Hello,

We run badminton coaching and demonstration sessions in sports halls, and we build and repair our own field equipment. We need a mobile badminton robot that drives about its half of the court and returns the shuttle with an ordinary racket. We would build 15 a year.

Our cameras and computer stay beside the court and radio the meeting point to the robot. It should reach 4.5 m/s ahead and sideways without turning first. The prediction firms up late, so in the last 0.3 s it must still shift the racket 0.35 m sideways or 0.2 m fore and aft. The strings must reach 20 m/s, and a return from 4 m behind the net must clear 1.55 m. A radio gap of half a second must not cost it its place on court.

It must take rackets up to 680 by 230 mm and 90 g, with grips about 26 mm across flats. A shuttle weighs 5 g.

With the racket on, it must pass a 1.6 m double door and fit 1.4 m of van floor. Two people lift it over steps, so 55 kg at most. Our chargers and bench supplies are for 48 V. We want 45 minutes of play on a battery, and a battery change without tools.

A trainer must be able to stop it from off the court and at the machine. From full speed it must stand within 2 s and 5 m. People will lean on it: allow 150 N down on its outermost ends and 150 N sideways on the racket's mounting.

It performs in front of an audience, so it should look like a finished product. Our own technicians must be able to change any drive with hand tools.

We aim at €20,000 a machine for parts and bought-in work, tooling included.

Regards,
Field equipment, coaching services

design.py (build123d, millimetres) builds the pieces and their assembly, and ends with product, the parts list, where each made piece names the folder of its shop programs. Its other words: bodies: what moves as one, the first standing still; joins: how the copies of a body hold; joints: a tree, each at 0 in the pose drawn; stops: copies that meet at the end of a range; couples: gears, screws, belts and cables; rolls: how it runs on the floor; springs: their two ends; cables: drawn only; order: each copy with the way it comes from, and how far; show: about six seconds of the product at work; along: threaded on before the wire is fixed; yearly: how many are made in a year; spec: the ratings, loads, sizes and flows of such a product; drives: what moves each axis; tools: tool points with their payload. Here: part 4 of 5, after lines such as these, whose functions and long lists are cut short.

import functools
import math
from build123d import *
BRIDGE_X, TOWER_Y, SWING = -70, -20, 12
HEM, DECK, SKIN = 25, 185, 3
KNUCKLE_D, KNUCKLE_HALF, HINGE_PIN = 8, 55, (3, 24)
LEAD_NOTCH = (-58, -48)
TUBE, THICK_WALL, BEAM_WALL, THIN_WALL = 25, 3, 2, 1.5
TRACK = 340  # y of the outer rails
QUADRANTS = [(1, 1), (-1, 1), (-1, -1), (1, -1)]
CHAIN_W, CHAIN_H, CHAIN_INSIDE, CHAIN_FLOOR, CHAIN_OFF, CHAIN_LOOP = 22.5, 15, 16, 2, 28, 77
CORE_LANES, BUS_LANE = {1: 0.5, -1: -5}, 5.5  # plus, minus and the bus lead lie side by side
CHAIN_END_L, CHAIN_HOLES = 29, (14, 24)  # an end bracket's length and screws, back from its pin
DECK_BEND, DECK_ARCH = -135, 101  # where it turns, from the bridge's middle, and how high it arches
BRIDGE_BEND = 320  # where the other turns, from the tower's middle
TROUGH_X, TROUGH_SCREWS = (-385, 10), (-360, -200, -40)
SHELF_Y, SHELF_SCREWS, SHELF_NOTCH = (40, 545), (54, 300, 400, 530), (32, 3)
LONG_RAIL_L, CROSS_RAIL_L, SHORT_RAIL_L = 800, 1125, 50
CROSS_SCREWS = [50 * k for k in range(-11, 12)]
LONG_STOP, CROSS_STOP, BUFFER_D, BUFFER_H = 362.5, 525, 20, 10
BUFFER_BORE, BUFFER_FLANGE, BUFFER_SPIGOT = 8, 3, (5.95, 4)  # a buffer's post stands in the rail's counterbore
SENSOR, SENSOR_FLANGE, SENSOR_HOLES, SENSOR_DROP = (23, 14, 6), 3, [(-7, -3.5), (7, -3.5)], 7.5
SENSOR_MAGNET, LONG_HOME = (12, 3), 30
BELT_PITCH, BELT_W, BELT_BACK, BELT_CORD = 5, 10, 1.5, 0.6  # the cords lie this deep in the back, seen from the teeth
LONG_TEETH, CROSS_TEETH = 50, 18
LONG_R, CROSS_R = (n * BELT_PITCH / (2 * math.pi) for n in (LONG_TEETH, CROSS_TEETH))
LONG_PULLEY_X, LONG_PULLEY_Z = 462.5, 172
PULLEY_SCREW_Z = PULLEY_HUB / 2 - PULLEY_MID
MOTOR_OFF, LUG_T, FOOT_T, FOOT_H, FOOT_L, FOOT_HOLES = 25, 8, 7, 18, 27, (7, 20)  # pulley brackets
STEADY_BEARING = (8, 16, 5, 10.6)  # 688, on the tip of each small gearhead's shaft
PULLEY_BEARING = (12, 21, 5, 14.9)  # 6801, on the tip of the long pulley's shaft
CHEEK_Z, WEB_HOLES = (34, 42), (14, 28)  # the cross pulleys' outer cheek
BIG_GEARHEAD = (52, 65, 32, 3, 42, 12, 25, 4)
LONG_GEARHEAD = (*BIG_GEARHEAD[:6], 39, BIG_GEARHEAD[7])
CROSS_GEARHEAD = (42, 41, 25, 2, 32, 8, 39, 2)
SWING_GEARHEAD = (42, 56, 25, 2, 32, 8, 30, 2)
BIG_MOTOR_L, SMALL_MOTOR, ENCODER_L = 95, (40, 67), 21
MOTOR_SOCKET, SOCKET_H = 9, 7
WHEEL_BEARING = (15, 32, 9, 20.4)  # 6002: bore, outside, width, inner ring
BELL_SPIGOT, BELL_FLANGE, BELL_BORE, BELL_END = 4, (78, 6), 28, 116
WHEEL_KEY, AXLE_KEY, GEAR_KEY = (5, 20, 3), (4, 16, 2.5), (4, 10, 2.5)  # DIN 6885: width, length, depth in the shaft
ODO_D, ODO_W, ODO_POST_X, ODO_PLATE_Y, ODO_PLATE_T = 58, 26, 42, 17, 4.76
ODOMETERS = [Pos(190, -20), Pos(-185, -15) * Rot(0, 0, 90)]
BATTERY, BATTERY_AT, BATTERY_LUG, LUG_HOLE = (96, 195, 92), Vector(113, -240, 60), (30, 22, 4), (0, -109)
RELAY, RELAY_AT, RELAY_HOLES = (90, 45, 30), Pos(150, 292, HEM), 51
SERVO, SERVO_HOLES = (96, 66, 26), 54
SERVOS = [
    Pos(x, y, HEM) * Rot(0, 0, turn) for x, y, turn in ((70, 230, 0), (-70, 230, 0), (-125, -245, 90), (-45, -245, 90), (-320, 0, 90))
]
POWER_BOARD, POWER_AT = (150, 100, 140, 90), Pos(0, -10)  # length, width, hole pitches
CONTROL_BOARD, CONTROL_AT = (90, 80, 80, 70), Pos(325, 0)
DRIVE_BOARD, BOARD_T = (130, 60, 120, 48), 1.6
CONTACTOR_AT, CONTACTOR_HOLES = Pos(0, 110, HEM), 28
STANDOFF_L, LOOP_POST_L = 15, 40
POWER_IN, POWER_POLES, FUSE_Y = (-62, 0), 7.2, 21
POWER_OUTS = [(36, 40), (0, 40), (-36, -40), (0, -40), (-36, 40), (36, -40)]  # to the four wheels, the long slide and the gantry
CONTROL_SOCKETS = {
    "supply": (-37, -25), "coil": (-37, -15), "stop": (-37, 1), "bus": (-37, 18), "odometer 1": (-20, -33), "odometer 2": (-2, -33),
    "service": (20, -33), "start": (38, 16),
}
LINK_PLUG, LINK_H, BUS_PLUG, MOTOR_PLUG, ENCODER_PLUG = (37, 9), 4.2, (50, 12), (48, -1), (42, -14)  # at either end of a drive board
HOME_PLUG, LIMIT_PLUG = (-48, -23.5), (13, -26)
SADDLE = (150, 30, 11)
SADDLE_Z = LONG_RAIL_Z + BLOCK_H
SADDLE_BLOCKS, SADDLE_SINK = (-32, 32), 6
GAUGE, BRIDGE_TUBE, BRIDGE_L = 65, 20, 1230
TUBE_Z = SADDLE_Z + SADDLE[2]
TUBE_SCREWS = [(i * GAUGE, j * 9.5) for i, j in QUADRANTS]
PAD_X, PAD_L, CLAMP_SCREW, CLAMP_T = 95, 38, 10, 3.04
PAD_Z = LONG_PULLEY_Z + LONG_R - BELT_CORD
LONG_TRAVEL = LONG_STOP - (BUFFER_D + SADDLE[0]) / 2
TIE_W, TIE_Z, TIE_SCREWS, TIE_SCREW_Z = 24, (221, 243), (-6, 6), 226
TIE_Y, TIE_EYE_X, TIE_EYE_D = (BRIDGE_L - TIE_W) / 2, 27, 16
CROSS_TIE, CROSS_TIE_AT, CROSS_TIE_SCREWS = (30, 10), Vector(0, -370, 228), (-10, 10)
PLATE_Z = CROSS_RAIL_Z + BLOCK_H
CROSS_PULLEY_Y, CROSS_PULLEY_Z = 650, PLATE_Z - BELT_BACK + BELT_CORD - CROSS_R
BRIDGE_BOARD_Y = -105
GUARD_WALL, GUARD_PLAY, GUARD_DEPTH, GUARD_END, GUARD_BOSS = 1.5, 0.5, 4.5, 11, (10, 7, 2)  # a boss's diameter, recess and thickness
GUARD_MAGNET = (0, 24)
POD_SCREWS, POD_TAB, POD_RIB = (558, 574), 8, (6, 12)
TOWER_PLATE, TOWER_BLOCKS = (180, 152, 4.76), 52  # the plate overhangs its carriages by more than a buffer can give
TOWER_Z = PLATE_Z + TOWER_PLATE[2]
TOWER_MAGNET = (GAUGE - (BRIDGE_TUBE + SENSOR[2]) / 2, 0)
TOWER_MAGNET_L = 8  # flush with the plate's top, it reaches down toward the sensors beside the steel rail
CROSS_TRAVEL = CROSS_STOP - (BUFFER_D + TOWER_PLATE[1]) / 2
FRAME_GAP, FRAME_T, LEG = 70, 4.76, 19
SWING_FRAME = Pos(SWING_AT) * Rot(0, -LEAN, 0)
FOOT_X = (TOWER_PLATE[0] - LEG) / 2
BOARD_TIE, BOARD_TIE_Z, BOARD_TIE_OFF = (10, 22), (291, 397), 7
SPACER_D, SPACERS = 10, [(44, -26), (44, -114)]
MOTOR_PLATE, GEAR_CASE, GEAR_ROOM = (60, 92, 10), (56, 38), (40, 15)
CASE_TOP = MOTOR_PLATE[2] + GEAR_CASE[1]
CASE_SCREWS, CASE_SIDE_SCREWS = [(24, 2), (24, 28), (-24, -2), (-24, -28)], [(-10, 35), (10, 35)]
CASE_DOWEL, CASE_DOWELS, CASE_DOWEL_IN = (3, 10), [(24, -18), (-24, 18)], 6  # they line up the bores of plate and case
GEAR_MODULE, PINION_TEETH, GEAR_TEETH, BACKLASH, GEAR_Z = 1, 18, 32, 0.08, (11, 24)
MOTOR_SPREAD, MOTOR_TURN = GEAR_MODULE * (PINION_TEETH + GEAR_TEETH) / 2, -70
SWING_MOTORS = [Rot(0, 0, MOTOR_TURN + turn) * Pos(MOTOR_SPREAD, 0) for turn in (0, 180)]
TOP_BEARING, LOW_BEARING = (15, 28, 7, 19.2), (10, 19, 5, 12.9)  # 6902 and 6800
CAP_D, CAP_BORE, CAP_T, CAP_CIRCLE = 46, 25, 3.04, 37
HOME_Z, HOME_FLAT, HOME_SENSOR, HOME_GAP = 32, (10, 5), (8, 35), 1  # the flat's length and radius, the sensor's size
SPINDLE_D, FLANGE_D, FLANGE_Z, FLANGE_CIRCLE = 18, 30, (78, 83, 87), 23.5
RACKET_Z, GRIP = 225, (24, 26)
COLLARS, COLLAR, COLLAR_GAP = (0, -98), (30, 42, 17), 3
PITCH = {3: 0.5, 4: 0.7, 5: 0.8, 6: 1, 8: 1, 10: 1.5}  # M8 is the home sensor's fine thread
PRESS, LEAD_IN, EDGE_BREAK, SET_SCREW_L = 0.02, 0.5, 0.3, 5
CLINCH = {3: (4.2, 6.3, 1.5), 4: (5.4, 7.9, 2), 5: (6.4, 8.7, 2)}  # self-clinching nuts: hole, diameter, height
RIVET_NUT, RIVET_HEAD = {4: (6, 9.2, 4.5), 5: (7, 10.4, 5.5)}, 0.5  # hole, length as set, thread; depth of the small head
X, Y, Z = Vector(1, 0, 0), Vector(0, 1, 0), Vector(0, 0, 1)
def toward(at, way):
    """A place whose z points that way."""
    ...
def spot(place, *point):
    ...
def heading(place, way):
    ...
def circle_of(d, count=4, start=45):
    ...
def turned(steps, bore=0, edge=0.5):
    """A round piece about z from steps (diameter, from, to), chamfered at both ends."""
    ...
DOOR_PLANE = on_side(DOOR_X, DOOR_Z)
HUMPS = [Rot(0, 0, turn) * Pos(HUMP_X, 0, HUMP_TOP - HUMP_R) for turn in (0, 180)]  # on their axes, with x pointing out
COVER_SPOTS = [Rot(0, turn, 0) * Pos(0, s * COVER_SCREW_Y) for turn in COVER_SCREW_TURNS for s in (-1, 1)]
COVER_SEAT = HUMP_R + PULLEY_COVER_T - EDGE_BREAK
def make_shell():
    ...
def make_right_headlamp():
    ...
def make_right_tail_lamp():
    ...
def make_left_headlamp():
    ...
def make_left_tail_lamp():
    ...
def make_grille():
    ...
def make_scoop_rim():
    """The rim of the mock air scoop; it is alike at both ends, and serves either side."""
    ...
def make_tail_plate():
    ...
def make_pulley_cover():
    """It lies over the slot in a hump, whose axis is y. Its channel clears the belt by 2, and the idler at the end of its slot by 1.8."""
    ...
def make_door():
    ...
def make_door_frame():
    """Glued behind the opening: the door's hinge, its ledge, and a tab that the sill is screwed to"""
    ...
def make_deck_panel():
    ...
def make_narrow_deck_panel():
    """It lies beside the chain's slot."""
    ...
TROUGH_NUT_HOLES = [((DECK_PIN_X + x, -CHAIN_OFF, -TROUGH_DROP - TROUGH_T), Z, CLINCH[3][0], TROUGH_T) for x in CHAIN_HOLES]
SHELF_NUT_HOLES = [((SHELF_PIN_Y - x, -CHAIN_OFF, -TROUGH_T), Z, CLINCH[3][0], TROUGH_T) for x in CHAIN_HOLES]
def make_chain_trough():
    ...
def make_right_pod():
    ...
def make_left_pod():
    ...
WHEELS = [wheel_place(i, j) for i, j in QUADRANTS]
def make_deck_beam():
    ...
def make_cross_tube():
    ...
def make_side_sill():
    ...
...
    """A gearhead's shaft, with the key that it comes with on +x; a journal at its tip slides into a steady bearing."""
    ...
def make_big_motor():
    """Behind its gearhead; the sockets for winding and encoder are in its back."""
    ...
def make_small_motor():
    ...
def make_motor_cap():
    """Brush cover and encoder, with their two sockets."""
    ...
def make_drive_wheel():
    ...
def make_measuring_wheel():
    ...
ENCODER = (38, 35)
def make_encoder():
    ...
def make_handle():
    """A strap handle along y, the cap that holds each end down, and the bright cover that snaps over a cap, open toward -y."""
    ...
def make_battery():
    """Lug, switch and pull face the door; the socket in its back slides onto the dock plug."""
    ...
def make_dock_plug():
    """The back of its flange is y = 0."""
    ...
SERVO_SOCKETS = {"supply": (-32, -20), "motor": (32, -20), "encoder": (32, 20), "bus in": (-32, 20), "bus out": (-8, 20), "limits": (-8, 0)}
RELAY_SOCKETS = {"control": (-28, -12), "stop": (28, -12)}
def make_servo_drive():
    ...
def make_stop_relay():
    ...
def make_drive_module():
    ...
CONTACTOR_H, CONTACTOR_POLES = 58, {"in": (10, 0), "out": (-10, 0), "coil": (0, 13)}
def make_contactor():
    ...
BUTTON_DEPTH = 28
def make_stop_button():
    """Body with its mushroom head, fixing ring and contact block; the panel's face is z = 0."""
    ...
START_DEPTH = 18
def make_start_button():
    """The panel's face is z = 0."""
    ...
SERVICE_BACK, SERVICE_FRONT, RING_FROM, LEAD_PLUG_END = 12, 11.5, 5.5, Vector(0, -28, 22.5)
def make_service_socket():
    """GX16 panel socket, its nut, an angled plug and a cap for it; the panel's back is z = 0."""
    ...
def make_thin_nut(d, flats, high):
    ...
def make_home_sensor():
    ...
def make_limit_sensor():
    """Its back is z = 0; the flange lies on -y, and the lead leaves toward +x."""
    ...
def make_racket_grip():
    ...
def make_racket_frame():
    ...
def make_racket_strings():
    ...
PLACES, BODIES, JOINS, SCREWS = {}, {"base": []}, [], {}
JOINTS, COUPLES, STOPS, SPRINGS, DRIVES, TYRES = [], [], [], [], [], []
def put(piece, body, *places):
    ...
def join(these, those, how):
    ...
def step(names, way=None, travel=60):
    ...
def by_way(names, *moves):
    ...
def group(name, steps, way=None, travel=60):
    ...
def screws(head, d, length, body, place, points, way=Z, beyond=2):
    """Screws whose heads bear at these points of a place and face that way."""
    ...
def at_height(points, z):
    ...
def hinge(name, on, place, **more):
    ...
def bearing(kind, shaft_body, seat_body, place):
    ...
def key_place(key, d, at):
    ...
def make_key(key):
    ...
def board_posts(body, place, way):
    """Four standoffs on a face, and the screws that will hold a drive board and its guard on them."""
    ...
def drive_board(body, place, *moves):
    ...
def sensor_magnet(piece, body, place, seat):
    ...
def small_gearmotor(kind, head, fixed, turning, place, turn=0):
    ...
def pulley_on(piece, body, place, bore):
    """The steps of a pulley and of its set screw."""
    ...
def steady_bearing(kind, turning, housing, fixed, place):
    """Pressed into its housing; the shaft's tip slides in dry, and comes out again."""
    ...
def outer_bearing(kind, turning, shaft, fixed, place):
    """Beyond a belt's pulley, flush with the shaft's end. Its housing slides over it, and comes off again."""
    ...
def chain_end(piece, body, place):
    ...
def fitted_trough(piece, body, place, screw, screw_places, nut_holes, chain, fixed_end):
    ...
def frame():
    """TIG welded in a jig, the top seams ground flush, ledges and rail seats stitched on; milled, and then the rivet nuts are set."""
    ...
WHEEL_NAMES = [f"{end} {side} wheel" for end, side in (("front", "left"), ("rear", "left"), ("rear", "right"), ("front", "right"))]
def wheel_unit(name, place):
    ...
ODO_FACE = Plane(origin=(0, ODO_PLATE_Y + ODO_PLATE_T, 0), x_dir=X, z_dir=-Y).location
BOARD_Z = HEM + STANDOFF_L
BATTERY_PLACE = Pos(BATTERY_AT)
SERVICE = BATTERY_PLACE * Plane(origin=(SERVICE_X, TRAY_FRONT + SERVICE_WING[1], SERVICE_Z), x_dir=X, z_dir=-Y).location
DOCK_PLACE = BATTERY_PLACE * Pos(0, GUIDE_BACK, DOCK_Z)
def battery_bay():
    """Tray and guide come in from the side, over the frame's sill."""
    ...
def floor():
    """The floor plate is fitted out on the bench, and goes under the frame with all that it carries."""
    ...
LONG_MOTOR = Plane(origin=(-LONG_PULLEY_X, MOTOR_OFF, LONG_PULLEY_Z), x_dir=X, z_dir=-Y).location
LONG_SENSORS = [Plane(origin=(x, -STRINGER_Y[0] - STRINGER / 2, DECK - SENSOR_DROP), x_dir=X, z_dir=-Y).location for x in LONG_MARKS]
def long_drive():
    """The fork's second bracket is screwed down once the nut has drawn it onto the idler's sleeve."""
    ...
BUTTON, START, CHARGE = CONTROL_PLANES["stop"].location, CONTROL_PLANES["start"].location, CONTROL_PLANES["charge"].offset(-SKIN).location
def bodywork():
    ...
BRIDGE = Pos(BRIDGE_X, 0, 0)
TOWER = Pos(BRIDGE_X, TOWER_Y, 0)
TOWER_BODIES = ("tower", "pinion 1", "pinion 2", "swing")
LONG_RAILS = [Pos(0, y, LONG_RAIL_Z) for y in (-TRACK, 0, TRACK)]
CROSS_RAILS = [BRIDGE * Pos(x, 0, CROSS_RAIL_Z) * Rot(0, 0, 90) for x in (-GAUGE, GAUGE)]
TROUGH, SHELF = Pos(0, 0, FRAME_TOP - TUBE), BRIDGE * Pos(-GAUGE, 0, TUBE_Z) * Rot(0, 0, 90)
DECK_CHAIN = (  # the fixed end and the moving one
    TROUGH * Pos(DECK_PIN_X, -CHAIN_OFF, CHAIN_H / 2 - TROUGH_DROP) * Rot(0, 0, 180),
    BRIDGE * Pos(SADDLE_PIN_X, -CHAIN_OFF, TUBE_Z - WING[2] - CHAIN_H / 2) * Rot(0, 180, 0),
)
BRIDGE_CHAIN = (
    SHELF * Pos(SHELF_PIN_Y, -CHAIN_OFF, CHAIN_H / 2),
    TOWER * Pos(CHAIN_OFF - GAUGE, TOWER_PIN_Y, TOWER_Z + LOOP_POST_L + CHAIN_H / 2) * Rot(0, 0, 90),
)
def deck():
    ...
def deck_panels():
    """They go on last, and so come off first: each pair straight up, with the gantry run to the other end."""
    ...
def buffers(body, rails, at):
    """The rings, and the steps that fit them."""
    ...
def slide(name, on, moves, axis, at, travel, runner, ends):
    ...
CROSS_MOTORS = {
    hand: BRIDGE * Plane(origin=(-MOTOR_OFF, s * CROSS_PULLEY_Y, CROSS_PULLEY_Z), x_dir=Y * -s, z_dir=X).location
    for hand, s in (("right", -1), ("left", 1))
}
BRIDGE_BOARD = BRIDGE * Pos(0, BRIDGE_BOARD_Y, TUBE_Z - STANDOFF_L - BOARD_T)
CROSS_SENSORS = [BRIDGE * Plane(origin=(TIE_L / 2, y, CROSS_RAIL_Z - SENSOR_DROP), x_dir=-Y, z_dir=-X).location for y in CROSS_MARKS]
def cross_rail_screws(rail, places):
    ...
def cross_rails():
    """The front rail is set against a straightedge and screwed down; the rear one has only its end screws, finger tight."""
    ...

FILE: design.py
def bridge():
    """Tubes and ties are screwed up on a surface plate before saddles and rails go on."""
    centre, sides = (
        put("Centre saddle", "bridge", BRIDGE * Pos(0, 0, SADDLE_Z)),
        put("Side saddle", "bridge", *[BRIDGE * Pos(0, y, SADDLE_Z) for y in (-TRACK, TRACK)])
    )
    posts, fixing = board_posts("bridge", BRIDGE * Pos(0, BRIDGE_BOARD_Y, TUBE_Z), -Z)
    rings, ends = buffers("base", LONG_RAILS[::2], LONG_STOP)
    slide("long slide", "base", "bridge", X, BRIDGE_X, LONG_TRAVEL, sides[0], rings)
    steps = [
        step(put("Bridge tube", "bridge", *[BRIDGE * Rot(0, 0, turn) * Pos(GAUGE, 0, TUBE_Z + BRIDGE_TUBE / 2) for turn in (0, 180)])),
        step(put("End tie", "bridge", *[BRIDGE * Pos(0, s * TIE_Y, TIE_Z[0]) for s in (-1, 1)]), Z),
        *[
            screws(
                "Cap", 4, 12, "bridge", BRIDGE,
                [(i * (TIE_L / 2 + THICK_WALL), s * TIE_Y + y, TIE_SCREW_Z) for s in (-1, 1) for y in TIE_SCREWS], X * i, BRIDGE_TUBE,
            )
            for i in (-1, 1)
        ],
        step(put("Cross tie", "bridge", BRIDGE * Pos(CROSS_TIE_AT)), Z),
        *[
            screws("Cap", 4, 30, "bridge", BRIDGE * Pos(CROSS_TIE_AT), [(i * SADDLE[0] / 2, y, 0) for y in CROSS_TIE_SCREWS], X * i)
            for i in (-1, 1)
        ],
        step(put("Limit sensor", "bridge", *CROSS_SENSORS), -X, 20),
        screws("Button", 3, 6, "bridge", Pos(), [spot(place, u, v, SENSOR_FLANGE) for place in CROSS_SENSORS for u, v in SENSOR_HOLES], -X),
        *fitted_trough("Cable shelf", "bridge", SHELF, (3, 6), SHELF_SCREWS, SHELF_NUT_HOLES, "Bridge chain", BRIDGE_CHAIN[0]),
        step(centre + sides, -Z),
        screws(
            "Cap", 3, 10, "bridge", BRIDGE, [(x, y + rail, SADDLE_Z + TUBE_SINK) for rail in (-TRACK, 0, TRACK) for x, y in TUBE_SCREWS],
            -Z,
        ),
        *chain_end("Chain end", "bridge", DECK_CHAIN[1]),
        posts, *drive_board("bridge", BRIDGE_BOARD, Z * -40), fixing,
        sensor_magnet("Sensor magnet", "bridge", BRIDGE_BOARD * Pos(*GUARD_MAGNET, -GUARD_DEPTH), "Board guard-1"),
        *cross_rails(),
    ]
    for hand, place in CROSS_MOTORS.items():
        body = f"{hand} pulley"
        hinge(body, "bridge", place)
        motor, outside = small_gearmotor("Cross", CROSS_GEARHEAD, "bridge", body, place), place * Pos(0, 0, CHEEK_Z[0])
        cheek = put("Pulley cheek", "bridge", outside)
        steps += [
            step(put("Cross motor bracket", "bridge", place), heading(place, -X)),
            screws("Cap", 5, 16, "bridge", place, [(CROSS_REACH - FOOT_T, 0, z) for z in WEB_HOLES], -X),
            step(motor, -X), screws("Button", 4, 16, "bridge", place, at_height(circle_of(CROSS_GEARHEAD[4]), LUG_T)),
            *pulley_on("Cross pulley", body, place, CROSS_GEARHEAD[5]),
            outer_bearing("Steady", body, motor[1:2], "bridge", outside), step(cheek, X),
            screws("Cap", 3, 16, "bridge", place, at_height(CHEEK_SCREWS, CHEEK_Z[1])),
        ]
    # the ratings are of both motors together, and one is named
    DRIVES.append({"joint": "cross slide", "by": ["Cross gearhead-1", "Cross gearhead shaft-1"], "rated": 100, "peak": 200, "speed": 2400})
    return [
        *group("bridge", steps, Z, 100),
        screws(
            "Cap", 3, 8, "bridge", BRIDGE, [(x, y + rail, TUBE_Z - SADDLE_SINK) for rail in (-TRACK, 0, TRACK) for x, y in SADDLE_SCREWS],
        ),
        *ends,
    ]


AXIS = TOWER * SWING_FRAME
SWUNG = AXIS * Rot(0, 0, SWING)
ALONG = heading(AXIS, Z)
HOME = AXIS * toward((-TOP_BEARING[0] / 2 - HOME_GAP, 0, HOME_Z), -X)


def swing_drive():
    case, plate, spindle, gear = (
        put("Gear case", "tower", AXIS), put("Motor plate", "tower", AXIS), put("Spindle", "swing", SWUNG),
        put("Swing gear", "swing", SWUNG)
    )
    top, low = (
        bearing("Top bearing", "swing", "tower", AXIS * Pos(0, 0, CLIP_Z)),
        bearing("Low bearing", "swing", "tower", AXIS * Pos(0, 0, MOTOR_PLATE[2] - LOW_BEARING[2]))
    )
    clip = put("Circlip", "swing", SWUNG * Pos(0, 0, CLIP_Z - 1))
    join([top[0], low[0], *gear], spindle, "press")
    join(top[1:], case, "press")
    dowels = put("Case dowel", "tower", *[AXIS * Pos(x, y, MOTOR_PLATE[2] + CASE_DOWEL_IN - CASE_DOWEL[1]) for x, y in CASE_DOWELS])
    join(dowels, case, "press")
    join(clip, spindle, "snap")
    hinge("swing", "tower", AXIS, range=[-180 - SWING, 180 - SWING])  # one full turn; it has no stop
    motors, steadies = [step(plate)], []
    for k, place in enumerate(SWING_MOTORS, 1):
        body, turn = f"pinion {k}", (MOTOR_TURN + 180 / GEAR_TEETH - SWING) * GEAR_TEETH / PINION_TEETH
        motor, pinion = (
            small_gearmotor("Swing", SWING_GEARHEAD, "tower", body, AXIS * place, turn), put("Pinion", body, AXIS * place * Rot(0, 0, turn))
        )
        join(pinion, motor[1:2], "glue")  # retaining compound
        steadies.append(steady_bearing("Steady", body, case, "tower", AXIS * place * Pos(0, 0, CASE_ROOF)))
        hinge(body, "tower", AXIS * place)
        COUPLES.append({"follows": body, "drive": "swing", "ratio": -GEAR_TEETH / PINION_TEETH, "between": pinion + gear})
        motors += [
            step(motor, -ALONG),
            screws("Cap", 4, 12, "tower", AXIS * place, at_height(circle_of(SWING_GEARHEAD[4]), MOTOR_PLATE[2] - MOTOR_SINK)),
            step(pinion, ALONG),
        ]
    # the ratings are of both motors together at 16 to 1, and one is named
    DRIVES.append({"joint": "swing", "by": ["Swing gearhead-1", "Swing gearhead shaft-1"], "rated": 4.7, "peak": 14, "speed": 2600})
    return [
        step(case), *steadies, step(dowels, -ALONG),
        *group(
            "spindle",
            [
                step(spindle), step(put("Bearing cap", "tower", AXIS * Pos(0, 0, CASE_TOP)), -ALONG), step(top, -ALONG), step(clip, -ALONG),
                step(put("Gear key", "swing", SWUNG * key_place(GEAR_KEY, GEAR_SEAT, GEAR_KEY_AT)), heading(SWUNG, X)),
            ],
            ALONG,
        ),
        screws("Button", 3, 8, "tower", AXIS, at_height(circle_of(CAP_CIRCLE), CASE_TOP + CAP_T)), step(gear, -ALONG), step(low, -ALONG),
        *group("swing motors", motors, -ALONG), screws("Cap", 4, 20, "tower", AXIS, at_height(CASE_SCREWS, 0), -Z),
        step(put("Home sensor", "tower", HOME), heading(HOME, Z)),
        step(put("Home sensor nut", "tower", AXIS * toward(HOME_TAP[0], -X)), heading(HOME, Z)),
    ]


TOWER_BOARD_FACE = TOWER * Plane(origin=(BOARD_TIE[0] / 2 - FOOT_X, 0, sum(BOARD_TIE_Z) / 2), x_dir=-Z, z_dir=X).location
TOWER_BOARD = TOWER_BOARD_FACE * Pos(0, 0, STANDOFF_L + GUARD_BOSS[2])


def rear_rail():
    """The tower is run along the bridge, so that its carriages draw the rear rail parallel to the front one,
    and each screw is tightened beside it; the end screws last."""
    riders, steps = [name for body in TOWER_BODIES for name in BODIES[body]], []
    for first in range(1, len(CROSS_SCREWS) - 1, 3):
        places = CROSS_SCREWS[first:first + 3]
        beside = places[1] - math.copysign(TOWER_PLATE[1], places[1])
        steps.append(cross_rail_screws(CROSS_RAILS[0], places) | {"aside": dict.fromkeys(riders, Y * (beside - TOWER_Y))})
    return steps


def tower():
    plate, (rings, ends) = put("Tower plate", "tower", TOWER * Pos(0, 0, PLATE_Z)), buffers("bridge", CROSS_RAILS, CROSS_STOP)
    slide("cross slide", "bridge", "tower", Y, TOWER_Y, CROSS_TRAVEL, plate[0], rings)
    far, near = (put("Tower frame", "tower", TOWER * Plane.XZ.offset(y).location) for y in (-FRAME_GAP / 2 - FRAME_T, FRAME_GAP / 2))
    side_screws = [
        screws("Button", 4, 12, "tower", TOWER, [(x, s * (FRAME_GAP / 2 + FRAME_T), z) for x, z in FRAME_SCREWS], Y * s) for s in (1, -1)
    ]
    posts, fixing = board_posts("tower", TOWER_BOARD_FACE, Z)
    bars = (
        put("Tower foot", "tower", *[TOWER * Pos(x, 0, z) for x, z in FRAME_SCREWS[:2]])
        + put("Tower spacer", "tower", *[AXIS * Pos(u, 0, s) for u, s in SPACERS])
    )
    bars += put("Board tie", "tower", *[TOWER * Pos(-FOOT_X, 0, z) * Rot(turn, 0, 0) for z, turn in zip(BOARD_TIE_Z, (180, 0))])
    return [
        *group("tower", [
            step(far), step(bars, -Y), posts, *drive_board("tower", TOWER_BOARD, X * 5, Y * -100), fixing,
            # the motor plate is pushed up against each frame's lintel while the gear case's screws are tightened
            *group("swing drive", swing_drive(), -Y, 120), side_screws[0],
            step(near, -Y), side_screws[1], step(plate, -Z), screws("Button", 4, 16, "tower", TOWER, at_height(FOOT_SPOTS, PLATE_Z), -Z),
            step(put("Loop post", "tower", *[TOWER * Pos(x, y, TOWER_Z) for x, y in LOOP_POST_SPOTS]), Z),
            screws("Button", 3, 10, "tower", TOWER, at_height(LOOP_POST_SPOTS, PLATE_Z), -Z),
            sensor_magnet("Tower magnet", "tower", TOWER * Pos(*TOWER_MAGNET, TOWER_Z - TOWER_MAGNET_L), plate[0]),
        ], Z),
        screws("Button", 3, 8, "tower", TOWER, at_height(TOWER_BLOCK_SCREWS, TOWER_Z)), *rear_rail(), *ends,
        *chain_end("Chain end", "tower", BRIDGE_CHAIN[1]),
    ]


def belt_drive(name, belt, driver, other, clamp, radius):
    COUPLES.append({
        "follows": driver[0], "drive": name, "ratio": -math.degrees(1 / radius), "between": [driver[1], clamp], "belt": belt[0],
    })
    COUPLES.append({"follows": other[0], "drive": driver[0], "between": [other[1], driver[1]], "belt": belt[0]})
    return {"put": belt, "in_place": "threaded"}


def long_belt():
    belt, top = put("Long belt", "base", LONG_MOTOR * Pos(0, 0, MOTOR_OFF)), PAD_Z + BELT_BACK
    return [
        belt_drive("long slide", belt, ("long pulley", "Long pulley-1"), ("idler", "Idler-1"), "Centre saddle-1", LONG_R),
        step(put("Belt clamp", "bridge", *[BRIDGE * Pos(s * PAD_X, 0, top) for s in (-1, 1)]), Z),
        screws("Cap", 3, 12, "bridge", BRIDGE, at_height(PAD_SCREWS, top + CLAMP_T)),
        step(put("Pulley cover", "base", *HUMPS), Z),
        *[
            step(put("Cover screw", "base", hump * at * Pos(0, 0, COVER_SEAT)), heading(hump * at, Z), 15)
            for hump in HUMPS for at in COVER_SPOTS
        ],
    ]


def cross_belt_and_pods():
    under = TOWER * Pos(0, 0, PLATE_Z - BELT_BACK)
    belt, gripper = put("Cross belt", "bridge", CROSS_MOTORS["right"] * Pos(0, 0, MOTOR_OFF)), put("Belt gripper", "tower", under)
    steps = [
        belt_drive("cross slide", belt, ("right pulley", "Cross pulley-1"), ("left pulley", "Cross pulley-2"), gripper[0], CROSS_R),
        by_way(gripper, Z * -4, X * 25, Y * -200, Z * 60), by_way(put("Belt tensioner", "tower", under), Z * -4, X * 25, Y * 100, Z * 60),
        *[screws("Button", 3, 12, "tower", TOWER, at_height(spots, TOWER_Z)) for spots in (GRIPPER_SPOTS, TENSIONER_SPOTS)],
        by_way(screws("Cap", 4, 55, "tower", under, DRAW_HOLE[:1], Y)["put"], Y * 80, X * 25, Z * 60),
    ]
    for hand, side in (("Right", -1), ("Left", 1)):
        steps += [
            step(put(f"{hand} pod", "bridge", BRIDGE), -X, 300),
            screws("Button", 3, 12, "bridge", BRIDGE, [(x, side * y, TUBE_Z - POD_TAB) for x in (-GAUGE, GAUGE) for y in POD_SCREWS], -Z),
        ]
    return steps


def racket_arm():
    holder, face = put("Racket holder", "swing", SWUNG), heading(SWUNG, -Y)
    racket = [put(f"Racket {part}", "swing", SWUNG * Pos(0, 0, RACKET_Z))[0] for part in ("grip", "frame", "strings")]
    dowels = put("Flange dowel", "swing", *[SWUNG * Pos(x, y, FLANGE_Z[0] + 0.5) for x, y in DOWELS])
    join(dowels, ["Spindle-1"], "press")
    return [
        step(dowels, ALONG), step(put("Swing shaft", "swing", SWUNG), ALONG),
        screws("Cap", 3, 8, "swing", SWUNG, at_height(circle_of(FLANGE_CIRCLE), FLANGE_Z[2])),
        step(holder, -face), screws("Cap", 4, 20, "swing", SWUNG, [hole[0] for hole in TONGUE_HOLES], -Y), step(racket, face),
        step(put("Grip cap", "swing", *[SWUNG * Pos(x, 0) for x in COLLARS]), face),
        screws("Button", 3, 30, "swing", SWUNG, [(x, -COLLAR[2], z) for x, z in HOLDER_SCREWS], -Y),
    ]


PLUG_PLACE = Pos(-15, -545, (PLUG[0] / 2 + PLUG[1] / 2 - PLUG_CORNER) / math.sqrt(2)) * Rot(90, 0, 0) * Rot(0, 0, 45)


def battery_and_plug():
    hood, out = put("Service plug", "base", PLUG_PLACE), heading(PLUG_PLACE, Z)
    inserts = (
        put("Data insert", "base", PLUG_PLACE * Pos(PLUG_INSERTS[0]))
        + put("Power insert", "base", *[PLUG_PLACE * Pos(point) for point in PLUG_INSERTS[1:]])
    )
    join(inserts, hood, "glue")
    inside = [
        step(put("Battery", "base", BATTERY_PLACE), -Y, 280),
        step(put("Thumb screw", "base", BATTERY_PLACE * Pos(*LUG_HOLE, BATTERY_LUG[2])), Z, 12),
        step(put("Lead plug", "base", SERVICE), -Y, 100),
    ]
    fixing = put("Insert screw", "base", *[PLUG_PLACE * Pos(x, SUB_D[2], SUB_D_FLANGE[2]) for x in SUB_D_SCREWS])
    return inside, group("service plug", [step(hood), step(inserts, out), step(fixing, out, 15)], -Y)


BATTERY_STEPS, PLUG_STEPS = battery_and_plug()
ORDER = [
    *frame(), *fitted_trough("Chain trough", "base", TROUGH, (4, 12), TROUGH_SCREWS, TROUGH_NUT_HOLES, "Deck chain", DECK_CHAIN[0]),
    *floor(), *battery_bay(),
    *[s for name, place in zip(WHEEL_NAMES, WHEELS) for s in wheel_unit(name, place)],
    *BATTERY_STEPS, *long_drive(), *bodywork(), *deck(), *bridge(), *long_belt(), *tower(), *cross_belt_and_pods(), *racket_arm(),
    *deck_panels(), *PLUG_STEPS,
]


# Cables
# Cable ties hold the fixed leads to the floor, the frame and the front bridge tube; they aren't drawn

BEND = 3.3  # radius, in diameters
UNDER_LONG_BELT = (-45, -15, 106)  # the battery's leads drop between these two y to this height
UNDER_CROSS_BELT = (22, -46, 203)  # the left motor's leads lie level this far to each side of the belt, at this y and height


def lead(d, *stations, finish="black rubber"):
    """A cable bent round each of its corners; a name among them is the body that carries the corners after it."""
    corners = []
    for station in stations:
        if isinstance(station, str):
            body = station
        else:
            corners.append((body, Vector(station)))
    ways = [(b - a).normalized() for (_, a), (_, b) in zip(corners, corners[1:])]
    through = [[*corners[0], ways[0]]]
    for (body, corner), come, go in zip(corners[1:], ways, ways[1:]):
        reach = BEND * d * math.tan(math.radians(come.get_angle(go)) / 2)
        through += [[body, corner - come * reach, come], [body, corner + go * reach, go]][:2 if reach > 0.5 else 1]
    return {"d": d, "finish": finish, "through": [*through, [*corners[-1], ways[-1]]]}


def above(point, z):
    return Vector(point.X, point.Y, z)


def across(start, end, z, *by):
    """Up from one socket, level at z by these points, and down into the other."""
    return [start, above(start, z), *at_height(by, z), above(end, z), end]


def on_power(point):
    return spot(POWER_AT, *point, BOARD_Z + BOARD_T)


def on_control(socket):
    return spot(CONTROL_AT, *CONTROL_SOCKETS[socket], BOARD_Z + BOARD_T)


def on_servo(number, socket):
    return spot(SERVOS[number], *SERVO_SOCKETS[socket], SERVO[2] + SOCKET_H)


def on_contactor(pole):
    return spot(CONTACTOR_AT, *CONTACTOR_POLES[pole], CONTACTOR_H)


def on_relay(socket):
    return spot(RELAY_AT, *RELAY_SOCKETS[socket], RELAY[2] + SOCKET_H)


def supply_leads():
    minus, charge, plus, logic = (spot(DOCK_PLACE, x, SOCKET_H) for x in (-12, -4, 4, 12))
    inlet_minus, inlet_plus = (on_power(POWER_IN) + Y * s * POWER_POLES / 2 for s in (-1, 1))
    cups = spot(CHARGE, 0, 0, -SERVICE_BACK)
    brink, foot, low = UNDER_LONG_BELT

    def from_dock(start, end, y):
        return [start, (start.X, y, start.Z), above(end, start.Z), end]

    def under_belt(start, y):
        return [start, (start.X, brink, start.Z), (start.X, foot, low), (start.X, y, low)]

    return [
        lead(6, "base", *under_belt(plus, 50), above(on_contactor("in"), low), on_contactor("in"), finish="red rubber"),
        lead(6, "base", *across(on_contactor("out"), inlet_plus, 108), finish="red rubber"),
        lead(6, "base", minus, (minus.X, -70, minus.Z), (20, -62, 106), above(inlet_minus, 106), inlet_minus),
        lead(3, "base", *from_dock(logic, on_control("supply"), -100)),
        lead(5, "base", *under_belt(charge, 18), (cups.X, 180, charge.Z + 12), cups - heading(CHARGE, Z) * 50, cups),
        *[
            lead(5, "base", *across(on_power(out), on_servo(k, "supply"), 96, *by))
            for k, (out, by) in enumerate(zip(POWER_OUTS, ([], [], [(-85, -230)], [(-12, -215)], [(-170, 20)])))
        ],
    ]


def motor_leads():
    back, leads = BIG_GEARHEAD[1] + BIG_MOTOR_L + SOCKET_H, []
    for socket, d, side, z in (("motor", 5, 1, 78), ("encoder", 4, -1, 88)):
        for k, wheel in enumerate(WHEELS):
            start, end = spot(wheel, -side * math.prod(QUADRANTS[k]) * MOTOR_SOCKET, 0, BELL_END + back), on_servo(k, socket)
            past_pack = [(10, -80 - 10 * side, z)] if k == 3 else []
            leads.append(lead(d, "base", start, start + heading(wheel, Z) * (42 - 8 * side), *past_pack, above(end, z), end))
        start, end = spot(LONG_MOTOR, side * MOTOR_SOCKET, 0, -back), on_servo(4, socket)
        leads.append(lead(d, "base", start, start + Y * 20, above(start + Y * 20, z), (start.X, 70 + 10 * side, z), above(end, z), end))
    return leads


def signal_leads():
    button, notch, entry = spot(BUTTON, 10, 0, -BUTTON_DEPTH / 2), spot(DOOR_PLANE.location, *LEAD_NOTCH), spot(PLUG_PLACE, PLUG_ENTRY)
    start, service, up_from_plug = spot(START, 0, 0, -START_DEPTH), on_control("service"), heading(PLUG_PLACE, X)
    cups, lead_plug, wake = spot(SERVICE, 0, 0, -SERVICE_BACK), spot(SERVICE, LEAD_PLUG_END), on_control("start")
    chain = [on_control("bus"), *[on_servo(k, socket) for k in (0, 1, 4, 2, 3) for socket in ("bus in", "bus out")]]
    heights = (114, 118, 109, 105, 114)  # the third and fourth pass under the chain's trough
    return [
        *[lead(3, "base", *across(start, end, z), finish="grey rubber") for start, end, z in zip(chain[::2], chain[1::2], heights)],
        *[
            lead(
                4, "base", *across(spot(odo * ODO_FACE, 0, (ODO_D + ENCODER[0]) / 2, 8 - ENCODER[1]), on_control(f"odometer {k}"), z),
                finish="grey rubber",
            )
            for k, odo, z in zip((1, 2), ODOMETERS, (88, 98))
        ],
        lead(3, "base", *across(on_control("coil"), on_contactor("coil"), 120)),
        lead(5, "base", *across(on_control("stop"), on_relay("control"), 112)),
        lead(4, "base", button, button - X * 180, above(on_relay("stop"), button.Z), on_relay("stop")),
        lead(3, "base", start, start - Y * 45, (start.X, 270, 135), above(wake, 135), wake),
        lead(7, "base", service, *at_height([(service.X, service.Y), (290, -54), (130, -54), (cups.X, -110)], cups.Z), cups),
        lead(7, "base", lead_plug, (notch.X, lead_plug.Y, notch.Z), notch - Y * 50, entry + up_from_plug * 36, entry - up_from_plug * 9),
        *[
            lead(1.5, "base", entry - up_from_plug * 9, *[spot(PLUG_PLACE, x, y, z) for z in (PLUG_ENTRY.Z, -INSERT_DEPTH)])
            for x, y in PLUG_INSERTS
        ],
    ]


def chain_run(ends, bodies, bend, height):
    """From a chain's fixed pin round its bend to the moving pin."""
    (fixed, moving), (still, runner), out = ends, bodies, heading(ends[0], X)
    return [[still, fixed.position, out], [still, bend, out], [runner, bend + Z * height, -out], [runner, moving.position, -out]]

def gantry_loops():
    """Plus, minus and the bus lead pass through each energy chain; its links are drawn as one sleeve round them"""
    (low, high), (lying, upper) = ([end.position for end in ends] for ends in (DECK_CHAIN, BRIDGE_CHAIN))
    on_deck = chain_run(DECK_CHAIN, ("base", "bridge"), Vector(BRIDGE_X + DECK_BEND, low.Y, low.Z), DECK_ARCH)
    on_bridge = chain_run(BRIDGE_CHAIN, ("bridge", "tower"), Vector(lying.X, TOWER_Y + BRIDGE_BEND, lying.Z), upper.Z - lying.Z)
    on_deck.insert(-1, ["bridge", Vector(BRIDGE_X - SADDLE[0] / 2 - 3, high.Y, high.Z), X])  # it passes level under the rear tube
    leads = [{"d": CHAIN_H, "finish": "black plastic", "through": run} for run in (on_deck, on_bridge)]

    def through(run, lane, d, finish, before, after, straight):
        (still, fixed, out), (runner, moving, _) = run[0], run[-1]
        ahead = lead(d, still, *before, fixed + lane - out * straight[0], fixed + lane)["through"]
        behind = lead(d, runner, moving + lane, moving + lane - out * straight[1], *after)["through"]
        leads.append({"d": d, "finish": finish, "through": [*ahead, *[[body, at + lane, way] for body, at, way in run[1:-1]], *behind]})

    for pole, finish in ((1, "red rubber"), (-1, "black rubber")):
        beside, lane = pole * POWER_POLES / 2, CORE_LANES[pole]
        start = on_power(POWER_OUTS[-1]) + X * beside
        inlet, outlet, end = (
            spot(place, s * (LINK_PLUG[0] + beside), LINK_PLUG[1], BOARD_T + LINK_H)
            for place, s in ((BRIDGE_BOARD, 1), (BRIDGE_BOARD, -1), (TOWER_BOARD, 1))
        )
        rise = [start, above(start, 72), (start.X, low.Y + lane, 100)]
        through(on_deck, Y * lane, 4.5, finish, rise, [inlet], (start.X - low.X, inlet.X - high.X))
        through(on_bridge, X * -lane, 4.5, finish, [outlet, outlet + Y * 35], [end + Y * 24, end], (105, CHAIN_END_L + 3))
    start = on_servo(3, "bus out")
    inlet, outlet, end = (
        spot(place, s * BUS_PLUG[0], BUS_PLUG[1], BOARD_T) for place, s in ((BRIDGE_BOARD, 1), (BRIDGE_BOARD, -1), (TOWER_BOARD, 1))
    )
    over = TUBE_Z + 11
    through(
        on_deck, Y * BUS_LANE, 3, "grey rubber", [start, above(start, low.Z), (-30, -90, low.Z), (low.X + 75, -70, low.Z)],
        [(inlet.X, inlet.Y + 25, over), above(inlet, over), inlet], (75, inlet.X - high.X),
    )
    through(on_bridge, X * -BUS_LANE, 3, "grey rubber", [outlet, above(outlet, over)], [end + X * 20, end], (105, CHAIN_END_L + 10))
    return leads


def home_lead():
    start, socket = spot(HOME, 0, 0, HOME_SENSOR[1]), spot(TOWER_BOARD, *HOME_PLUG, BOARD_T)
    behind, ahead, z = start + heading(HOME, Z) * 10, socket + X * 22, socket.Z + 23
    return lead(3, "tower", start, behind, (behind.X, socket.Y, z), above(ahead, z), ahead, socket)


def limit_leads():
    """The three leads of each slide end in one plug."""
    leads, gland = [], (SENSOR[0] / 2, SENSOR[1] / 4, SENSOR[2] / 2)
    for k, long, cross in zip((-1, 0, 1), LONG_SENSORS, CROSS_SENSORS):
        start, socket, z = spot(long, *gland), on_servo(4, "limits") + X * 3 * k, DECK - TUBE - 5 - 3 * k
        down = [start + X * 12, above(start + X * 12, z), (socket.X, start.Y, z), (socket.X, start.Y, 75)]
        leads.append(lead(2.5, "base", start, *down, above(socket, 75), socket))
        start, socket = spot(cross, *gland), spot(BRIDGE_BOARD, LIMIT_PLUG[0] + 3 * k, LIMIT_PLUG[1], BOARD_T)
        out, beside, z = start - Y * 12, BRIDGE_X + 44, TUBE_Z + 3.5
        along = {
            -1: [out - X * 20, (beside, start.Y + 45, z), (beside, socket.Y - 60, z)], 0: [],
            1: [(beside, start.Y - 45, z), (beside, socket.Y + 180, z)],
        }[k]
        leads.append(lead(2.5, "bridge", start, out, *along, above(socket, z + 6), socket))
    return leads


def gantry_motor_leads():
    leads = []
    for plug, side, finish in ((MOTOR_PLUG, 1, "red rubber"), (ENCODER_PLUG, -1, "grey rubber")):
        for end, cross, swing in zip((1, -1), CROSS_MOTORS.values(), SWING_MOTORS):
            back, beside, z = SMALL_MOTOR[1] + ENCODER_L + SOCKET_H, BRIDGE_X + 50 + 2 * side, TUBE_Z + 3.5
            start, socket = (
                spot(cross, side * MOTOR_SOCKET, 0, -CROSS_GEARHEAD[1] - back), spot(BRIDGE_BOARD, end * plug[0], plug[1], BOARD_T)
            )
            under, (level, y, low) = start.Z - 29 + 2 * side, UNDER_CROSS_BELT
            dip = Vector(BRIDGE_X, y - 2 * side, low + 3 * side)
            to_board = [(beside, socket.Y - 70, z)] if end == 1 else [(beside, dip.Y, z), dip + X * level, dip - X * level]
            leads.append(lead(
                3.5, "bridge", start, start - X * 14, above(start - X * 14, under), (beside, start.Y, under),
                (beside, -end * (TIE_Y + 8), z),
                *to_board, above(socket, z + 10), socket,
            ))
            start, socket = (
                spot(AXIS * swing, side * MOTOR_SOCKET, 0, -SWING_GEARHEAD[1] - back), spot(TOWER_BOARD, end * plug[0], plug[1], BOARD_T)
            )
            low, ahead = start - ALONG * 26, socket + X * (24 - 3 * end)
            leads.append(lead(3.5, "tower", start, low, above(ahead, low.Z), ahead, socket, finish=finish))
    return leads


CABLES = [*supply_leads(), *motor_leads(), *signal_leads(), *gantry_loops(), *gantry_motor_leads(), home_lead(), *limit_leads()]


def copies(piece, shape):
    return [place * shape for place in PLACES[piece]]


def screw_copies(piece):
    return copies(piece, make_screw(*SCREWS[piece]))


if __name__ == "__main__":
    omni, measuring, encoder = make_drive_wheel(), make_measuring_wheel(), make_encoder()
    handle, stop_button, service = make_handle(), make_stop_button(), make_service_socket()
    wheel_bearing, top_bearing, low_bearing = map(bearing_rings, (WHEEL_BEARING, TOP_BEARING, LOW_BEARING))
    steady, pulley_bearing = map(bearing_rings, (STEADY_BEARING, PULLEY_BEARING))
    assembly = Compound(children=[
        *copies("Service plug", make_service_plug()),  # Service plug
        *copies("Data insert", make_data_insert()),  # Data insert
        *copies("Power insert", make_power_insert()),  # Power insert
        *copies("Insert screw", make_tapping_screw()),  # Insert screw
        *copies("Battery", make_battery()),  # Battery
        *copies("Lead plug", service[2]),  # Lead plug
        *copies("Side sill", make_side_sill()),  # Side sill
        *copies("End sill", make_end_sill()),  # End sill
        *copies("Corner sill", make_corner_sill()),  # Corner sill
        *copies("Post", make_post()),  # Post
        *copies("Deck beam", make_deck_beam()),  # Deck beam
        *copies("Cross tube", make_cross_tube()),  # Cross tube
        *copies("Seam tie", make_seam_tie()),  # Seam tie
        *copies("Stringer", make_stringer()),  # Stringer
        *copies("Ledge", make_ledge()),  # Ledge
        *copies("Short ledge", make_short_ledge()),  # Short ledge
        *copies("Rivet nut M4", make_rivet_nut(4)),  # Rivet nut M4
        *copies("Rivet nut M5", make_rivet_nut(5)),  # Rivet nut M5
        *copies("Floor plate", make_floor_plate()),  # Floor plate
        *copies("Clinch nut M4", make_clinch_nut(4)),  # Clinch nut M4
        *copies("Carriage", make_carriage()),  # Carriage
        *copies("Odometer cap", make_odometer_cap()),  # Odometer cap
        *copies("Odometer spring", make_odometer_spring()),  # Odometer spring
        *copies("Odometer encoder", encoder[0]),  # Odometer encoder
        *copies("Odometer encoder shaft", encoder[1]),  # Odometer encoder shaft
        *copies("Measuring wheel", measuring[0]),  # Measuring wheel
        *copies("Measuring wheel rollers", measuring[1]),  # Measuring wheel rollers
        *copies("Odometer post", make_odometer_post()),  # Odometer post
        *copies("Short rail", profile_rail(SHORT_RAIL_L)),  # Short rail
        *copies("Odometer slider", make_odometer_slider()),  # Odometer slider
        *copies("Set screw", make_set_screw()),  # Set screw
        *copies("Battery tray", make_battery_tray()),  # Battery tray
        *copies("Servo drive", make_servo_drive()),  # Servo drive
        *copies("Contactor", make_contactor()),  # Contactor
        *copies("Floor standoff", make_standoff(stud=False)),  # Floor standoff
        *copies("Power board", make_power_board()),  # Power board
        *copies("Control board", make_control_board()),  # Control board
        *copies("Battery guide", make_battery_guide()),  # Battery guide
        *copies("Dock plug", make_dock_plug()),  # Dock plug
        *copies("Clinch nut M5", make_clinch_nut(5)),  # Clinch nut M5
        *copies("Thumb screw", make_thumb_screw()),  # Thumb screw
        *copies("Stop relay", make_stop_relay()),  # Stop relay
        *copies("Service socket", service[0]),  # Service socket
        *copies("Service socket nut", service[1]),  # Service socket nut
        *copies("Stop button", stop_button[0]),  # Stop button
        *copies("Stop button ring", stop_button[1]),  # Stop button ring
        *copies("Stop button contacts", stop_button[2]),  # Stop button contacts
        *copies("Start button", make_start_button()),  # Start button
        *copies("Start button nut", make_thin_nut(12, 14, 3)),  # Start button nut
        *copies("Charge socket", service[0]),  # Charge socket
        *copies("Charge socket nut", service[1]),  # Charge socket nut
        *copies("Charge cap", service[3]),  # Charge cap
        *copies("Wheel block", make_wheel_block()),  # Wheel block
        *copies("Wheel axle", make_wheel_axle()),  # Wheel axle
        *copies("Motor bell", make_motor_bell()),  # Motor bell
        *copies("Wheel bearing inner ring", wheel_bearing[0]),  # Wheel bearing inner ring
        *copies("Wheel bearing outer ring", wheel_bearing[1]),  # Wheel bearing outer ring
        *copies("Big gearhead", gearhead(BIG_GEARHEAD)),  # Big gearhead
        *copies("Big gearhead shaft", output_shaft(BIG_GEARHEAD, steadied=False)),  # Big gearhead shaft
        *copies("Big motor", make_big_motor()),  # Big motor
        *copies("Omni wheel", omni[0]),  # Omni wheel
        *copies("Omni wheel rollers", omni[1]),  # Omni wheel rollers
        *copies("Axle key", make_key(AXLE_KEY)),  # Axle key
        *copies("Coupling", make_coupling()),  # Coupling
        *copies("Wheel spacer", make_wheel_spacer()),  # Wheel spacer
        *copies("Wheel key", make_key(WHEEL_KEY)),  # Wheel key
        *copies("Wheel washer", ring(6.4, 18, 1.6)),  # Wheel washer
        *copies("Long pulley", timing_pulley(LONG_TEETH, BIG_GEARHEAD[5], BIG_GEARHEAD[7])),  # Long pulley
        *copies("Long motor bracket", make_long_motor_bracket()),  # Long motor bracket
        *copies("Long gearhead", gearhead(LONG_GEARHEAD)),  # Long gearhead
        *copies("Long gearhead shaft", output_shaft(LONG_GEARHEAD)),  # Long gearhead shaft
        *copies("Long motor", make_big_motor()),  # Long motor
        *copies("Bearing flange", make_bearing_flange()),  # Bearing flange
        *copies("Pulley bearing inner ring", pulley_bearing[0]),  # Pulley bearing inner ring
        *copies("Pulley bearing outer ring", pulley_bearing[1]),  # Pulley bearing outer ring
        *copies("Idler bracket", make_idler_bracket()),  # Idler bracket
        *copies("Idler pin", make_idler_pin()),  # Idler pin
        *copies("Idler", timing_pulley(LONG_TEETH, IDLER_BORE)),  # Idler
        *copies("Idler bearing", make_idler_bearing()),  # Idler bearing
        *copies("Idler washer", ring(10.5, 20, 2)),  # Idler washer
        *copies("Idler spring", make_disc_spring()),  # Idler spring
        *copies("Idler nut", make_lock_nut()),  # Idler nut
        *copies("Shell", make_shell()),  # Shell
        *copies("Grille", make_grille()),  # Grille
        *copies("Tail plate", make_tail_plate()),  # Tail plate
        *copies("Right headlamp", make_right_headlamp()),  # Right headlamp
        *copies("Right tail lamp", make_right_tail_lamp()),  # Right tail lamp
        *copies("Scoop rim", make_scoop_rim()),  # Scoop rim
        *copies("Left headlamp", make_left_headlamp()),  # Left headlamp
        *copies("Left tail lamp", make_left_tail_lamp()),  # Left tail lamp
        *copies("Door", make_door()),  # Door
        *copies("Door frame", make_door_frame()),  # Door frame
        *copies("Door magnet", ring(0, 6, 2)),  # Door magnet
        *copies("Hinge pin", turned([(HINGE_PIN[0], 0, HINGE_PIN[1])], edge=0.3)),  # Hinge pin
        *copies("Friction ring", make_friction_ring()),  # Friction ring
        *copies("Sill screw", make_tapping_screw()),  # Sill screw
        *copies("Narrow deck panel", make_narrow_deck_panel()),  # Narrow deck panel
        *copies("Clinch nut M3", make_clinch_nut(3)),  # Clinch nut M3
        *copies("Rail seat", make_rail_seat()),  # Rail seat
        *copies("Chain trough", make_chain_trough()),  # Chain trough
        *copies("Deck chain", make_chain_end()),  # Deck chain
        *copies("Bridge chain", make_chain_end()),  # Bridge chain
        *copies("Chain end", make_chain_end()),  # Chain end
        *copies("Deck panel", make_deck_panel()),  # Deck panel
        *copies("Handle strap", handle[0]),  # Handle strap
        *copies("Handle cap", handle[1]),  # Handle cap
        *copies("Handle cover", handle[2]),  # Handle cover
        *copies("Long rail", profile_rail(LONG_RAIL_L)),  # Long rail
        *copies("Centre saddle", make_centre_saddle()),  # Centre saddle
        *copies("Side saddle", make_side_saddle()),  # Side saddle
        *copies("Standoff", make_standoff()),  # Standoff
        *copies("Buffer", ring(BUFFER_BORE - BUFFER_GRIP, BUFFER_D, BUFFER_H)),  # Buffer
        *copies("Buffer post", make_buffer_post()),  # Buffer post
        *copies("Limit sensor", make_limit_sensor()),  # Limit sensor
        *copies("Sensor screw", make_tapping_screw()),  # Sensor screw
        *copies("Sensor magnet", ring(0, *SENSOR_MAGNET)),  # Sensor magnet
        *copies("Tower magnet", ring(0, SENSOR_MAGNET[0], TOWER_MAGNET_L)),  # Tower magnet
        *copies("Bridge tube", make_bridge_tube()),  # Bridge tube
        *copies("Cable shelf", make_cable_shelf()),  # Cable shelf
        *copies("Drive board", make_drive_board()),  # Drive board
        *copies("Drive module", make_drive_module()),  # Drive module
        *copies("Board guard", make_board_guard()),  # Board guard
        *copies("Cross rail", profile_rail(CROSS_RAIL_L)),  # Cross rail
        *copies("End tie", make_end_tie()),  # End tie
        *copies("Cross tie", make_cross_tie()),  # Cross tie
        *copies("Cross motor bracket", make_cross_motor_bracket()),  # Cross motor bracket
        *copies("Pulley cheek", make_pulley_cheek()),  # Pulley cheek
        *copies("Cross gearhead", gearhead(CROSS_GEARHEAD)),  # Cross gearhead
        *copies("Cross gearhead shaft", output_shaft(CROSS_GEARHEAD)),  # Cross gearhead shaft
        *copies("Cross motor", make_small_motor()),  # Cross motor
        *copies("Cross encoder", make_motor_cap()),  # Cross encoder
        *copies("Cross pulley", timing_pulley(CROSS_TEETH, CROSS_GEARHEAD[5], CROSS_GEARHEAD[7])),  # Cross pulley
        *copies("Long belt", timing_belt(LONG_TEETH, 2 * LONG_PULLEY_X)),  # Long belt
        *copies("Belt clamp", make_belt_clamp()),  # Belt clamp
        *copies("Pulley cover", make_pulley_cover()),  # Pulley cover
        *copies("Cover screw", make_tapping_screw()),  # Cover screw
        *copies("Tower plate", make_tower_plate()),  # Tower plate
        *copies("Tower frame", make_tower_frame()),  # Tower frame
        *copies("Tower foot", make_tower_foot()),  # Tower foot
        *copies("Tower spacer", make_tower_spacer()),  # Tower spacer
        *copies("Board tie", make_board_tie()),  # Board tie
        *copies("Gear case", make_gear_case()),  # Gear case
        *copies("Motor plate", make_motor_plate()),  # Motor plate
        *copies("Spindle", make_spindle()),  # Spindle
        *copies("Swing gear", make_swing_gear()),  # Swing gear
        *copies("Top bearing inner ring", top_bearing[0]),  # Top bearing inner ring
        *copies("Top bearing outer ring", top_bearing[1]),  # Top bearing outer ring
        *copies("Low bearing inner ring", low_bearing[0]),  # Low bearing inner ring
        *copies("Low bearing outer ring", low_bearing[1]),  # Low bearing outer ring
        *copies("Steady bearing inner ring", steady[0]),  # Steady bearing inner ring
        *copies("Steady bearing outer ring", steady[1]),  # Steady bearing outer ring
        *copies("Case dowel", turned([(CASE_DOWEL[0], 0, CASE_DOWEL[1])], edge=0.3)),  # Case dowel
        *copies("Circlip", make_circlip()),  # Circlip
        *copies("Swing gearhead", gearhead(SWING_GEARHEAD)),  # Swing gearhead
        *copies("Swing gearhead shaft", output_shaft(SWING_GEARHEAD)),  # Swing gearhead shaft
        *copies("Swing motor", make_small_motor()),  # Swing motor
        *copies("Swing encoder", make_motor_cap()),  # Swing encoder
        *copies("Pinion", make_pinion()),  # Pinion
        *copies("Bearing cap", make_bearing_cap()),  # Bearing cap
        *copies("Gear key", make_key(GEAR_KEY)),  # Gear key
        *copies("Home sensor", make_home_sensor()),  # Home sensor
        *copies("Home sensor nut", make_thin_nut(HOME_SENSOR[0], 13, 4)),  # Home sensor nut
        *copies("Loop post", make_standoff(LOOP_POST_L, stud=False)),  # Loop post
        *copies("Cross belt", timing_belt(CROSS_TEETH, 2 * CROSS_PULLEY_Y)),  # Cross belt
        *copies("Belt gripper", make_belt_gripper()),  # Belt gripper
        *copies("Belt tensioner", make_belt_tensioner()),  # Belt tensioner
        *copies("Right pod", make_right_pod()),  # Right pod
        *copies("Left pod", make_left_pod()),  # Left pod
        *copies("Racket holder", make_racket_holder()),  # Racket holder
        *copies("Racket grip", make_racket_grip()),  # Racket grip
        *copies("Racket frame", make_racket_frame()),  # Racket frame
        *copies("Racket strings", make_racket_strings()),  # Racket strings
        *copies("Flange dowel", turned([(DOWEL[0], 0, DOWEL[1])], edge=0.3)),  # Flange dowel
        *copies("Swing shaft", make_swing_shaft()),  # Swing shaft
        *copies("Grip cap", make_grip_cap()),  # Grip cap
        *screw_copies("Cap screw M3x8"),  # Cap screw M3x8
        *screw_copies("Cap screw M3x10"),  # Cap screw M3x10
        *screw_copies("Cap screw M3x12"),  # Cap screw M3x12
        *screw_copies("Cap screw M3x16"),  # Cap screw M3x16
        *screw_copies("Cap screw M3x30"),  # Cap screw M3x30
        *screw_copies("Cap screw M4x12"),  # Cap screw M4x12
        *screw_copies("Cap screw M4x20"),  # Cap screw M4x20
        *screw_copies("Cap screw M4x30"),  # Cap screw M4x30
        *screw_copies("Cap screw M4x50"),  # Cap screw M4x50
        *screw_copies("Cap screw M4x55"),  # Cap screw M4x55
        *screw_copies("Cap screw M5x10"),  # Cap screw M5x10
        *screw_copies("Cap screw M5x16"),  # Cap screw M5x16
        *screw_copies("Cap screw M6x12"),  # Cap screw M6x12
        *screw_copies("Cap screw M6x16"),  # Cap screw M6x16
        *screw_copies("Button screw M3x6"),  # Button screw M3x6
        *screw_copies("Button screw M3x8"),  # Button screw M3x8
        *screw_copies("Button screw M3x10"),  # Button screw M3x10
        *screw_copies("Button screw M3x12"),  # Button screw M3x12
        *screw_copies("Button screw M3x30"),  # Button screw M3x30
        *screw_copies("Button screw M4x6"),  # Button screw M4x6
        *screw_copies("Button screw M4x8"),  # Button screw M4x8
        *screw_copies("Button screw M4x10"),  # Button screw M4x10
        *screw_copies("Button screw M4x12"),  # Button screw M4x12
        *screw_copies("Button screw M4x16"),  # Button screw M4x16
        *screw_copies("Button screw M5x25"),  # Button screw M5x25
    ])

AL, SHEET, STEEL = "aluminium 6061-T6", "aluminium 5052-H32", "alloy steel 42CrMo4"
BLACK, YELLOW = "black anodised", "#e8b80e paint"
MADE = [
    ("ABS", "black paint", ["Shell"]),
    ("ABS", "#e8b80e plastic", ["Scoop rim"]),
    ("PA12", "black paint", ["Right pod", "Left pod", "Door", "Pulley cover"]),
    ("PA12", "black plastic", ["Door frame", "Service plug", "Battery guide", "Board guard"]),
    ("PA12", YELLOW, ["Right headlamp", "Left headlamp", "Grille"]),
    ("PA12", "#e01810 paint", ["Right tail lamp", "Left tail lamp"]),
    (AL, "#34383c paint", ["Deck panel", "Narrow deck panel"]),
    (SHEET, "white paint", ["Tail plate"]),
    (SHEET, "aluminium", ["Floor plate", "Battery tray"]),
    (SHEET, BLACK, ["Cable shelf", "Chain trough"]),
    (AL, "black paint", ["Rail seat", "Deck beam", "Stringer"]),
    (AL, "aluminium", [
        "Cross tube", "Side sill", "End sill", "Corner sill", "Post", "Wheel block", "Motor bell", "Wheel spacer",
        "Seam tie", "Ledge", "Short ledge", "Odometer post", "Odometer cap", "Odometer slider",
        "Long motor bracket", "Bearing flange", "Idler bracket", "Cross motor bracket", "Pulley cheek", "Bearing cap",
    ]),
    (AL, BLACK, [
        "Side saddle", "Centre saddle", "Belt clamp", "Bridge tube", "End tie", "Cross tie", "Tower plate", "Belt gripper",
        "Belt tensioner", "Tower frame", "Tower foot", "Board tie", "Tower spacer",
        "Motor plate", "Gear case", "Racket holder", "Grip cap",
    ]),
    ("aluminium 7075-T6", BLACK, ["Swing shaft"]),
    (STEEL, "blackened steel", ["Wheel axle", "Idler pin", "Buffer post", "Spindle", "Pinion", "Swing gear"]),
    ("stainless steel 304", "stainless steel", ["Odometer spring"]),
    ("FR4", "green plastic", ["Power board", "Control board", "Drive board"]),
]


def thread(d, start, end, male=False, pitch=None):
    return {"male": male, "d": d, "pitch": pitch or PITCH[d], "from": start, "to": end}


def tapped_face(d, points, z, depth):
    return [thread(d, (x, y, z), (x, y, z - depth)) for x, y in points]


def unit(name, *parts):
    """The pieces of one bought unit: (piece, material, finish, grams, threads)."""
    return {
        piece: {"bought": name, "material": material, "finish": finish, "grams": grams, **({"threads": threads[0]} if threads else {})}
        for piece, material, finish, grams, *threads in parts
    }


def small_gearmotor_unit(kind, head, ratio, grams):
    return unit(
        f"dc servo motor 40 mm, 48 V 150 W, 7000 rpm, 0.187 N m, with planetary gearbox {ratio} to 1, shaft 8 x {head[6]}, and encoder",
        (f"{kind} gearhead", "steel", "steel", grams, tapped_face(4, circle_of(head[4]), 0, 9)),
        (f"{kind} gearhead shaft", "steel", "steel", 20),
        (f"{kind} motor", "steel", "black paint", 440), (f"{kind} encoder", "steel", "steel", 60),
    )


def big_gearmotor_unit(kind, head, grams):
    return unit(
        f"brushless servo motor 52 mm, 48 V 400 W, 8000 rpm, 0.48 N m, with planetary gearbox 12 to 1, shaft 12 x {head[6]}, and encoder",
        (f"{kind} gearhead", "steel", "steel", 590, tapped_face(4, circle_of(head[4]), 0, 9)),
        (f"{kind} gearhead shaft", "steel", "steel", grams), (f"{kind} motor", "steel", "black paint", 750),
    )


def pulley_unit(piece, teeth, bore, grams):
    return unit(
        f"timing pulley AT5, {teeth} teeth, 10 mm belt, bore {bore}, keyway",
        (
            piece, "aluminium 6061", "aluminium", grams,
            [thread(4, (-bore / 2, 0, PULLEY_SCREW_Z), (-bore / 2 - SET_SCREW_L - 1, 0, PULLEY_SCREW_Z))],
        ),
    )


def rivet_nut_unit(d, grams):
    _, long, threaded = RIVET_NUT[d]
    return unit(
        f"countersunk rivet nut M{d}, small head, grip 0.5 to 3, steel",
        (f"Rivet nut M{d}", "zinc steel", "zinc steel", grams, tapped_face(d, [(0, 0)], threaded - long, threaded)),
    )


def standoff_unit(piece, long, grams):
    return unit(
        f"hexagon standoff M3 x {long}, female-female, 5.5 across flats, brass",
        (piece, "brass", "brass", grams, [*tapped_face(3, [(0, 0)], long, 6), *tapped_face(3, [(0, 0)], 0, -6)]),
    )


def socket_unit(piece, pins):
    return unit(
        f"GX16 panel socket with nut, {pins}",
        (piece, "zinc alloy, nickel plated", "nickel", 11.5, [thread(16, (0, 0, 0), (0, 0, SERVICE_FRONT), True, 1)]),
        (f"{piece} nut", "brass, nickel plated", "nickel", 1.4, [thread(16, (0, 0, 0), (0, 0, 2), pitch=1)]),
    )


RING_THREAD = [thread(16, (0, 0, RING_FROM), (0, 0, SERVICE_FRONT), pitch=1)]
# All screws but those of the battery and the plastic pieces go in with medium threadlocker
# The bearings are sealed, with C3 clearance; where the outer ring is tight, its housing is warmed to take it
PIECES = {
    **{
        piece: {"folder": piece.lower().replace(" ", "_"), "material": material, "finish": finish}
        for material, finish, pieces in MADE for piece in pieces
    },
    **{piece: {"bought": f"{standard} M{d}x{length}", "finish": "blackened steel"} for piece, (standard, d, length) in SCREWS.items()},
    **{
        f"{kind} bearing {side} ring": {"bought": f"BEARING {number}"}
        for kind, number in (("Wheel", 6002), ("Top", 6902), ("Low", 6800), ("Steady", 688), ("Pulley", 6801))
        for side in ("inner", "outer")
    },
    **{f"Clinch nut M{d}": {"bought": f"CLINCH M{d}"} for d in CLINCH},
    "Flange dowel": {"bought": "ISO2338 3x8"}, "Home sensor nut": {"bought": "ISO4035 M8x1"}, "Set screw": {"bought": "ISO4026 M4x5"},
    "Idler nut": {"bought": "ISO7040 M10"}, "Idler washer": {"bought": "ISO7089 M10"},
    "Hinge pin": {"bought": "ISO2338 3x24"}, "Case dowel": {"bought": "ISO2338 3x10"}, "Door magnet": {"bought": "MAGNET 6x2"},
    "Sill screw": {"bought": "TAPPING 2.9x9.5", "finish": "blackened steel"}, "Insert screw": {"bought": "TAPPING 2.9x9.5"},
    "Friction ring": {"bought": "ORING 3x1.5"}, "Sensor screw": {"bought": "TAPPING 2.9x9.5"}, "Sensor magnet": {"bought": "MAGNET 12x3"},
    "Tower magnet": {"bought": "MAGNET 12x8"}, "Cover screw": {"bought": "TAPPING 2.9x9.5", "finish": "blackened steel"},
